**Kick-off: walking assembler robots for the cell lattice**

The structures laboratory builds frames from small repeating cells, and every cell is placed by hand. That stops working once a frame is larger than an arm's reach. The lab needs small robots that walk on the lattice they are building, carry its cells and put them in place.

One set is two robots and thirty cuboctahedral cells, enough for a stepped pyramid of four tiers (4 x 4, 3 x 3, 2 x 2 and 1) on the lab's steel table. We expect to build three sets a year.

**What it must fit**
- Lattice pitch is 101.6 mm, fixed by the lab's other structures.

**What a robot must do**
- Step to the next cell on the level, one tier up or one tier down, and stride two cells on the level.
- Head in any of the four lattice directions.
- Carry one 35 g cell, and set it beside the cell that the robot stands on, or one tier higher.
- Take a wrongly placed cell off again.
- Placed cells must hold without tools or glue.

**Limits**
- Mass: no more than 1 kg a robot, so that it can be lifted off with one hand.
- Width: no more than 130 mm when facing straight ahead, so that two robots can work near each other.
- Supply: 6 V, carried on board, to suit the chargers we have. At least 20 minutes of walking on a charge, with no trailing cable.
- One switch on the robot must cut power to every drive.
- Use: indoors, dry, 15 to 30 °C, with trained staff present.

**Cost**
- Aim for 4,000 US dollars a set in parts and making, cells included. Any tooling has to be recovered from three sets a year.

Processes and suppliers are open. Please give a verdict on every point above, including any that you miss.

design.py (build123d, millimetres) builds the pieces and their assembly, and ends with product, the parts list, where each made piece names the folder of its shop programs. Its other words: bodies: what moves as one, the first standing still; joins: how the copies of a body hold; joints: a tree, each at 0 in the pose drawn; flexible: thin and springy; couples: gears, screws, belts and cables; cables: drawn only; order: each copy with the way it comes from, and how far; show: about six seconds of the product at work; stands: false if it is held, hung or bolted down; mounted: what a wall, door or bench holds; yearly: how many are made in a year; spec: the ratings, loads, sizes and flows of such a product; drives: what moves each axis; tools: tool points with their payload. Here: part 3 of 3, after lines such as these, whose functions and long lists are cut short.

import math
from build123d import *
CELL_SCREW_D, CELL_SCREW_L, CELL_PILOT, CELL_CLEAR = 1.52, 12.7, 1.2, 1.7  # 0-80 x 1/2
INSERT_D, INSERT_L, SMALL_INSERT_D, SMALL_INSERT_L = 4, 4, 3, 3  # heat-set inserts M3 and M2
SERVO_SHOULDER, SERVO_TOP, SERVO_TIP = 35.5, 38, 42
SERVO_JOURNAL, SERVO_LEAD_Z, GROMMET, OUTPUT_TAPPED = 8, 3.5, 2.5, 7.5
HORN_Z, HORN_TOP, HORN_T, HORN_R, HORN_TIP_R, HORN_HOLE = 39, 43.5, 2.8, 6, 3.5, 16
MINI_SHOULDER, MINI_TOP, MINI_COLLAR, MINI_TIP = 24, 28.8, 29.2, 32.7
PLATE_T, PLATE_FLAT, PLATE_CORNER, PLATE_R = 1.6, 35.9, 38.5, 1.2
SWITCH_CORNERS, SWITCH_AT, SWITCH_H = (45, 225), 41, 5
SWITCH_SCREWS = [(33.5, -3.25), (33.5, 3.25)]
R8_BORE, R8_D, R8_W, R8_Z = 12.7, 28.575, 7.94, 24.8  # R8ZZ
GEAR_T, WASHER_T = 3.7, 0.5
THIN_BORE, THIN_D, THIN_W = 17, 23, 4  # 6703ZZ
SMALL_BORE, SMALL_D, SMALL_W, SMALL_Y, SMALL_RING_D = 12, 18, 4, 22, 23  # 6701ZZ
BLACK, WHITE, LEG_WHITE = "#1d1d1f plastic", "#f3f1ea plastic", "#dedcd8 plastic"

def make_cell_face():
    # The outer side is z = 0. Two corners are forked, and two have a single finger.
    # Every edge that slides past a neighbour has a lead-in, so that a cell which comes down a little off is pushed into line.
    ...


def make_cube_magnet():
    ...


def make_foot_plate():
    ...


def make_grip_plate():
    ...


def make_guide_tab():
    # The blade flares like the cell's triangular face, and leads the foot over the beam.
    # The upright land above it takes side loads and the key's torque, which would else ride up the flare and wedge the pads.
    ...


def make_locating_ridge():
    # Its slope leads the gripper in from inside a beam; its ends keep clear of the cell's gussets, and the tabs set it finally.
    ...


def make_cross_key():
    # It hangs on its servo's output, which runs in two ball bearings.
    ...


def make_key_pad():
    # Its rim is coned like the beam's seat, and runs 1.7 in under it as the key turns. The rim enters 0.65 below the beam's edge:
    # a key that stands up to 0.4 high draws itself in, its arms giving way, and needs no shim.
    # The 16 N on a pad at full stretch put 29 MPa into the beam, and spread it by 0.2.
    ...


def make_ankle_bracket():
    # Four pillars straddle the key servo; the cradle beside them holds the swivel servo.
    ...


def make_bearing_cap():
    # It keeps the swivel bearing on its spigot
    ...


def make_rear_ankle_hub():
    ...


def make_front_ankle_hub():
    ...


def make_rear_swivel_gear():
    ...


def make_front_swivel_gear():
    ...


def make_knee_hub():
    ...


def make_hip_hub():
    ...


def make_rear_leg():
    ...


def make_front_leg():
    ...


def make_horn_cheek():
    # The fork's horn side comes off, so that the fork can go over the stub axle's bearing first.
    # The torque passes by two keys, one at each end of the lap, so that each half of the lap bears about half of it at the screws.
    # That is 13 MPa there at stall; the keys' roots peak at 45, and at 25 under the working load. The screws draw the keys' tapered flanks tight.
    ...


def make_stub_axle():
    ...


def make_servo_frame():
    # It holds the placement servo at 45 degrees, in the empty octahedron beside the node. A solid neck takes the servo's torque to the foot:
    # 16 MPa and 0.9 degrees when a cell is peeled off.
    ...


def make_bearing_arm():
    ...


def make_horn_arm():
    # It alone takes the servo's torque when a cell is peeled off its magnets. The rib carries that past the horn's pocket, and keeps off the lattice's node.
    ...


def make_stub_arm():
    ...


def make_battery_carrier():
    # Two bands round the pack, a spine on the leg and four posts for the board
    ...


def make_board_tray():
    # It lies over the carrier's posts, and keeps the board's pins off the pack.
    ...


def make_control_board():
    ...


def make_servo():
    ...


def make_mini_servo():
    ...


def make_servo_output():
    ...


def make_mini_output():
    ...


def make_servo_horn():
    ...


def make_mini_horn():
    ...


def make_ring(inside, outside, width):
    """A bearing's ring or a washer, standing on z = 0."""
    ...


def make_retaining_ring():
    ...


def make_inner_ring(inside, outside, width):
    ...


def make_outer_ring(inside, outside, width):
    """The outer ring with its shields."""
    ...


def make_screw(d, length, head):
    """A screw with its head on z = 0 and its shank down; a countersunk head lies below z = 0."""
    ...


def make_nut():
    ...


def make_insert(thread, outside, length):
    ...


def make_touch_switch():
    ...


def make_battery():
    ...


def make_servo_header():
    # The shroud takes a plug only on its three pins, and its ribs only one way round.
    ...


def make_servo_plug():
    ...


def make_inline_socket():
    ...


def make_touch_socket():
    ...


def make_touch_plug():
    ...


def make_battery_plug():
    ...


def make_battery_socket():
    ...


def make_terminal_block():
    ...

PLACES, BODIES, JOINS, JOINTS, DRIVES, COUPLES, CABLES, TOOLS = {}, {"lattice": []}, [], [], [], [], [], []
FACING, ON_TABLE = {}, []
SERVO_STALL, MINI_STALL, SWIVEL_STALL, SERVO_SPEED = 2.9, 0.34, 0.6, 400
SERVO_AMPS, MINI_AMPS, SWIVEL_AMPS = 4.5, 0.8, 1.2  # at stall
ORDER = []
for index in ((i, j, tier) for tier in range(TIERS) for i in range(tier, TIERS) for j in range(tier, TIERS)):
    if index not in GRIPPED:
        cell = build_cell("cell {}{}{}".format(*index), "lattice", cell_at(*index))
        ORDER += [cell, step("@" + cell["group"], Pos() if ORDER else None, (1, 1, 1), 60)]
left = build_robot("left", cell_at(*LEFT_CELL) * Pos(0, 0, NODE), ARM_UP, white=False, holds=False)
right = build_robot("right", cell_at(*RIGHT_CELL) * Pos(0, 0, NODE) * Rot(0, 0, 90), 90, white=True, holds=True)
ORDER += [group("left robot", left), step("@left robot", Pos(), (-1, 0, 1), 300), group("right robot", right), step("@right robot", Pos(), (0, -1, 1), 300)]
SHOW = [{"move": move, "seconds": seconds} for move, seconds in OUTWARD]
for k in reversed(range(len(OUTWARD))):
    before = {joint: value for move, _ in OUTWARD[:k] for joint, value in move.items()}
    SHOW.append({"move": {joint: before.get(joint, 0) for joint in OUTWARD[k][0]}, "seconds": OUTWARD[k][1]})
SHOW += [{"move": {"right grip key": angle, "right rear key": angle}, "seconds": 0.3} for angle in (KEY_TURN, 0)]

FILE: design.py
# Screws: thread, length, head, name in the trade. Those that run in metal take a thread-locker that is safe for plastics.
SCREWS = {
    "Tapping screw": (2.2, 8, "tapping", "TAPPING 2.2x8"),
    "Servo screw": (2.2, 9.5, "tapping", "TAPPING 2.2x9.5"),
    "Board screw": (2, 5, "pan", "ISO7045 M2x5"),
    "Stop screw": (2.9, 9.5, "tapping", "TAPPING 2.9x9.5"),
    "Mount screw": (2.9, 9.5, "tapping", "TAPPING 2.9x9.5"),
    "Key screw": (2, 8, "pan", "ISO7045 M2x8"),
    "Pan screw": (2, 6, "pan", "ISO7045 M2x6"),
    "Frame screw": (2, 16, "pan", "ISO7045 M2x16"),
    "Horn screw": (2, 5, "cap", "ISO4762 M2x5"),
    "Stub screw": (3, 6, "button", "ISO7380 M3x6"),
    "Hub screw": (3, 8, "button", "ISO7380 M3x8"),
    "Centre screw": (3, 10, "button", "ISO7380 M3x10"),
    "Ridge screw": (2, 8, "sunk", None),
    "Cheek screw": (2, 8, "sunk", None),
    "Pad screw": (1.6, 5, "sunk", None),
    "Cap screw": (3, 10, "sunk", None),
    "Cell screw": (CELL_SCREW_D, CELL_SCREW_L, "inch cap", None),
}


def copies(piece, shape=None):
    shape = shape or make_screw(*SCREWS[piece][:3])
    return [place * shape for place in PLACES.get(piece, [])]


if __name__ == "__main__":
    cross_key, hip_hub, bearing_arm, mini_servo, mini_output = make_cross_key(), make_hip_hub(), make_bearing_arm(), make_mini_servo(), make_mini_output()
    assembly = Compound(children=[
        *copies("Cell face", make_cell_face()),  # Cell face
        *copies("Cube magnet", make_cube_magnet()),  # Cube magnet
        *copies("Cell screw"),  # Cell screw
        *copies("Foot plate", make_foot_plate()),  # Foot plate
        *copies("Grip plate", make_grip_plate()),  # Grip plate
        *copies("Guide tab", make_guide_tab()),  # Guide tab
        *copies("Locating ridge", make_locating_ridge()),  # Locating ridge
        *copies("Cross key", cross_key),  # Cross key
        *copies("White cross key", cross_key),  # White cross key
        *copies("Key pad", make_key_pad()),  # Key pad
        *copies("Ankle bracket", make_ankle_bracket()),  # Ankle bracket
        *copies("Bearing cap", make_bearing_cap()),  # Bearing cap
        *copies("Rear ankle hub", make_rear_ankle_hub()),  # Rear ankle hub
        *copies("Front ankle hub", make_front_ankle_hub()),  # Front ankle hub
        *copies("Rear swivel gear", make_rear_swivel_gear()),  # Rear swivel gear
        *copies("Front swivel gear", make_front_swivel_gear()),  # Front swivel gear
        *copies("Knee hub", make_knee_hub()),  # Knee hub
        *copies("Hip hub", hip_hub),  # Hip hub
        *copies("White hip hub", hip_hub),  # White hip hub
        *copies("Rear leg", make_rear_leg()),  # Rear leg
        *copies("Front leg", make_front_leg()),  # Front leg
        *copies("Horn cheek", make_horn_cheek()),  # Horn cheek
        *copies("Stub axle", make_stub_axle()),  # Stub axle
        *copies("Servo frame", make_servo_frame()),  # Servo frame
        *copies("Bearing arm", bearing_arm),  # Bearing arm
        *copies("White bearing arm", bearing_arm),  # White bearing arm
        *copies("Horn arm", make_horn_arm()),  # Horn arm
        *copies("Stub arm", make_stub_arm()),  # Stub arm
        *copies("Battery carrier", make_battery_carrier()),  # Battery carrier
        *copies("Board tray", make_board_tray()),  # Board tray
        *copies("Control board", make_control_board()),  # Control board
        *copies("Servo", make_servo()),  # Servo
        *copies("Servo output", make_servo_output()),  # Servo output
        *copies("Servo horn", make_servo_horn()),  # Servo horn
        *copies("Mini servo", mini_servo),  # Mini servo
        *copies("Mini servo output", mini_output),  # Mini servo output
        *copies("Swivel servo", mini_servo),  # Swivel servo
        *copies("Swivel servo output", mini_output),  # Swivel servo output
        *copies("Mini horn", make_mini_horn()),  # Mini horn
        *copies("Swivel bearing inner ring", make_inner_ring(R8_BORE, R8_D, R8_W)),  # Swivel bearing inner ring
        *copies("Swivel bearing outer ring", make_outer_ring(R8_BORE, R8_D, R8_W)),  # Swivel bearing outer ring
        *copies("Fork bearing inner ring", make_inner_ring(THIN_BORE, THIN_D, THIN_W)),  # Fork bearing inner ring
        *copies("Fork bearing outer ring", make_outer_ring(THIN_BORE, THIN_D, THIN_W)),  # Fork bearing outer ring
        *copies("Arm bearing inner ring", make_inner_ring(SMALL_BORE, SMALL_D, SMALL_W)),  # Arm bearing inner ring
        *copies("Arm bearing outer ring", make_outer_ring(SMALL_BORE, SMALL_D, SMALL_W)),  # Arm bearing outer ring
        *copies("Touch switch", make_touch_switch()),  # Touch switch
        *copies("Battery", make_battery()),  # Battery
        *copies("Servo header", make_servo_header()),  # Servo header
        *copies("Servo plug", make_servo_plug()),  # Servo plug
        *copies("Inline socket", make_inline_socket()),  # Inline socket
        *copies("Touch socket", make_touch_socket()),  # Touch socket
        *copies("Touch plug", make_touch_plug()),  # Touch plug
        *copies("Battery plug", make_battery_plug()),  # Battery plug
        *copies("Battery socket", make_battery_socket()),  # Battery socket
        *copies("Terminal block", make_terminal_block()),  # Terminal block
        *copies("Retaining ring", make_retaining_ring()),  # Retaining ring
        *copies("Insert", make_insert(3, INSERT_D, INSERT_L)),  # Insert
        *copies("Small insert", make_insert(2, SMALL_INSERT_D, SMALL_INSERT_L)),  # Small insert
        *copies("Nut", make_nut()),  # Nut
        *copies("Gear washer", make_ring(2.7, 6, WASHER_T)),  # Gear washer
        *copies("Tapping screw"),  # Tapping screw
        *copies("Servo screw"),  # Servo screw
        *copies("Board screw"),  # Board screw
        *copies("Stop screw"),  # Stop screw
        *copies("Stub screw"),  # Stub screw
        *copies("Mount screw"),  # Mount screw
        *copies("Key screw"),  # Key screw
        *copies("Pan screw"),  # Pan screw
        *copies("Frame screw"),  # Frame screw
        *copies("Horn screw"),  # Horn screw
        *copies("Hub screw"),  # Hub screw
        *copies("Centre screw"),  # Centre screw
        *copies("Ridge screw"),  # Ridge screw
        *copies("Cheek screw"),  # Cheek screw
        *copies("Pad screw"),  # Pad screw
        *copies("Cap screw"),  # Cap screw
    ])


def made(folder, material, finish):
    return {"folder": folder, "material": material, "finish": finish}


def tapped(d, pitch, x, y, top, depth):
    return {"male": False, "d": d, "pitch": pitch, "from": [x, y, top], "to": [x, y, top - depth]}


def screw_entry(d, length, head, standard):
    if standard:
        return {"bought": standard, "finish": "blackened steel" if head in ("button", "cap") else "zinc steel"}
    name = f"countersunk thread-forming screw for plastics {d} x {length}" if head == "sunk" else "socket screw 0-80 x 1/2, cutting its own thread"
    return {"bought": name, "material": "steel", "finish": "zinc steel", "threads": [{"male": True, "d": d, "pitch": -0.45 * d if head == "sunk" else -0.32, "from": [0, 0, -0.45 * d if head == "sunk" else 0], "to": [0, 0, -length]}]}


def ring_entry(name, grams):
    return {"bought": name, "material": "bearing steel 100Cr6", "finish": "steel", "grams": grams}


SERVO = f"digital standard servo 6 V {SERVO_STALL} N m, {SERVO_AMPS} A at stall, 180 degrees, coreless motor, metal gears, overload cut-out, potentiometer"
MINI = f"digital mini servo 6 V {MINI_STALL} N m, {MINI_AMPS} A at stall, 180 degrees, metal gears, two ball bearings, potentiometer"
SWIVEL = f"digital mini servo 6 V {SWIVEL_STALL} N m, {SWIVEL_AMPS} A at stall, 200 degrees, coreless motor, metal gears, two ball bearings, potentiometer"

product = {
    "name": "Lattice assembler robots, a pair on a pyramid of cells",
    "yearly": 3,
    "pieces": {
        "Cell face": made("cell_face", "PLA", WHITE),
        "Cube magnet": {"bought": "neodymium cube magnet 3.175", "material": "steel", "finish": "#4a4640 paint", "grams": 0.24},
        "Foot plate": made("foot_plate", "FR4", "#d9d5c3 plastic"),
        "Grip plate": made("grip_plate", "FR4", "#d9d5c3 plastic"),
        "Guide tab": made("guide_tab", "PA12", "#2e2e2e plastic"),
        "Locating ridge": made("locating_ridge", "PA12", BLACK),
        "Cross key": made("cross_key", "PA12", BLACK),
        "White cross key": made("cross_key", "PA12", WHITE),
        "Key pad": made("key_pad", "PA12", BLACK),
        "Ankle bracket": made("ankle_bracket", "PA12", BLACK),
        "Bearing cap": made("bearing_cap", "aluminium 6061-T6", "aluminium"),
        "Rear ankle hub": made("rear_ankle_hub", "PA12", BLACK),
        "Front ankle hub": made("front_ankle_hub", "PA12", BLACK),
        "Rear swivel gear": made("rear_swivel_gear", "acetal (POM)", WHITE),
        "Front swivel gear": made("front_swivel_gear", "acetal (POM)", WHITE),
        "Knee hub": made("knee_hub", "PA12", BLACK),
        "Hip hub": made("hip_hub", "PA12", BLACK),
        "White hip hub": made("hip_hub", "PA12", WHITE),
        "Rear leg": made("rear_leg", "PLA", LEG_WHITE),
        "Front leg": made("front_leg", "PLA", LEG_WHITE),
        "Horn cheek": made("horn_cheek", "PLA", LEG_WHITE),

        "Stub axle": made("stub_axle", "aluminium 6061-T6", "aluminium"),
        "Servo frame": made("servo_frame", "PA12", BLACK),
        "Bearing arm": made("bearing_arm", "PA12", BLACK),
        "White bearing arm": made("bearing_arm", "PA12", WHITE),
        "Horn arm": made("horn_arm", "PA12", BLACK),
        "Stub arm": made("stub_arm", "PA12", BLACK),
        "Battery carrier": made("battery_carrier", "PA12", BLACK),
        "Board tray": made("board_tray", "PLA", WHITE),
        "Control board": made("control_board", "FR4", "#1f6b3a plastic"),
        "Servo": {"bought": SERVO, "material": "PA6-GF30", "finish": "#18181a plastic", "grams": 64},
        "Servo output": {"bought": SERVO, "material": "steel", "finish": "steel", "grams": 4, "threads": [tapped(3, 0.5, 0, 0, SERVO_TIP, OUTPUT_TAPPED)]},
        "Servo horn": {"bought": "aluminium servo arm, 25 teeth", "material": "aluminium 6061-T6", "finish": "#1f6c8c paint", "grams": 1.6, "threads": [tapped(2, 0.4, HORN_HOLE, 0, HORN_TOP, HORN_T)]},
        "Mini servo": {"bought": MINI, "material": "PA6-GF30", "finish": "#26262b plastic", "grams": 18.5},
        "Mini servo output": {"bought": MINI, "material": "brass C360", "finish": "brass", "grams": 1.5, "threads": [tapped(2, 0.4, 0, 0, MINI_TIP, OUTPUT_TAPPED)]},
        "Swivel servo": {"bought": SWIVEL, "material": "PA6-GF30", "finish": "#26262b plastic", "grams": 23.5},
        "Swivel servo output": {"bought": SWIVEL, "material": "steel", "finish": "steel", "grams": 1.5, "threads": [tapped(2, 0.4, 0, 0, MINI_TIP, OUTPUT_TAPPED)]},
        "Mini horn": {"bought": "cross horn for a mini servo, 20 teeth", "material": "PA6-GF30", "finish": WHITE, "grams": 0.3},
        "Swivel bearing inner ring": ring_entry("ball bearing R8ZZ 12.7 x 28.575 x 7.94", 6),
        "Swivel bearing outer ring": ring_entry("ball bearing R8ZZ 12.7 x 28.575 x 7.94", 12),
        "Fork bearing inner ring": ring_entry("ball bearing 6703ZZ 17 x 23 x 4", 1.5),
        "Fork bearing outer ring": ring_entry("ball bearing 6703ZZ 17 x 23 x 4", 2.5),
        "Arm bearing inner ring": ring_entry("ball bearing 6701ZZ 12 x 18 x 4", 1.1),
        "Arm bearing outer ring": ring_entry("ball bearing 6701ZZ 12 x 18 x 4", 2),
        "Touch switch": {"bought": "subminiature plunger switch 30 V 0.1 A with leads, 2 mm travel, closing at 0.5", "material": "PBT-GF30", "finish": BLACK, "grams": 1, "threads": [tapped(2, 0.4, x, y, PLATE_T + SWITCH_H, SWITCH_H) for x, y in SWITCH_SCREWS]},
        "Battery": {"bought": "NiMH battery pack 6 V 2000 mAh, five high-drain AA cells, 20 A, with a resettable fuse", "material": "PVC", "finish": "#121214 plastic", "grams": 135},
        "Servo header": {"bought": "shrouded servo header 3 x 5, 2.54 pitch, keyed, gold-plated, 3 A a pin and 5 A for seconds", "material": "brass C260", "finish": BLACK, "grams": 1.6},
        "Servo plug": {"bought": "servo plug, 3 poles, keyed, gold-plated, 3 A and 5 A for seconds", "material": "PBT-GF30", "finish": BLACK, "grams": 0.5},
        "Inline socket": {"bought": "inline servo socket, 3 poles, keyed, gold-plated, 3 A and 5 A for seconds", "material": "PBT-GF30", "finish": BLACK, "grams": 0.9},
        "Touch socket": {"bought": "JST PH header, 3 poles, 2.0 pitch, keyed", "material": "brass C260", "finish": "#e8dfc4 plastic", "grams": 0.2},
        "Touch plug": {"bought": "JST PH plug, 3 poles, 2.0 pitch, keyed", "material": "PA6", "finish": WHITE, "grams": 0.2},
        "Battery plug": {"bought": "XT30 plug, 2 poles, 15 A", "material": "PA6", "finish": BLACK, "grams": 0.8},
        "Battery socket": {"bought": "XT30 socket, 2 poles, 15 A", "material": "PA6", "finish": BLACK, "grams": 0.8},
        "Terminal block": {"bought": "screw terminal block, 2 poles, 3.5 pitch, 17 A", "material": "brass C260", "finish": "#2f9a55 plastic", "grams": 1.2},
        "Retaining ring": {"bought": "single-turn retaining ring for a 1 1/8 inch bore, 0.79 thick", "material": "spring steel", "finish": "steel", "flexible": True, "grams": 1.1},
        "Insert": {"bought": "INSERT M3x4"},
        "Small insert": {"bought": "INSERT M2x3"},
        "Nut": {"bought": "ISO4032 M2"},
        "Gear washer": {"bought": "ISO7089 M2.5"},
        **{piece: screw_entry(*sizes) for piece, sizes in SCREWS.items()},
    },
    "bodies": BODIES,
    "joins": JOINS,
    "joints": JOINTS,
    "couples": COUPLES,
    "drives": DRIVES,
    "tools": TOOLS,
    "cables": CABLES,
    "order": ORDER,
    "show": SHOW,
    "stands": False,
    "mounted": ON_TABLE,  # the lowest tier is held to a steel table by its magnets
    "spec": {"grams": 2 * 930 + 30 * 40, "volts": 6, "loads": [{"joint": "right rear knee", "newton_metres": 1.65}]},  # an estimate of 930 g a robot, and thirty cells of 40 g; a knee at full stretch with a cell
}
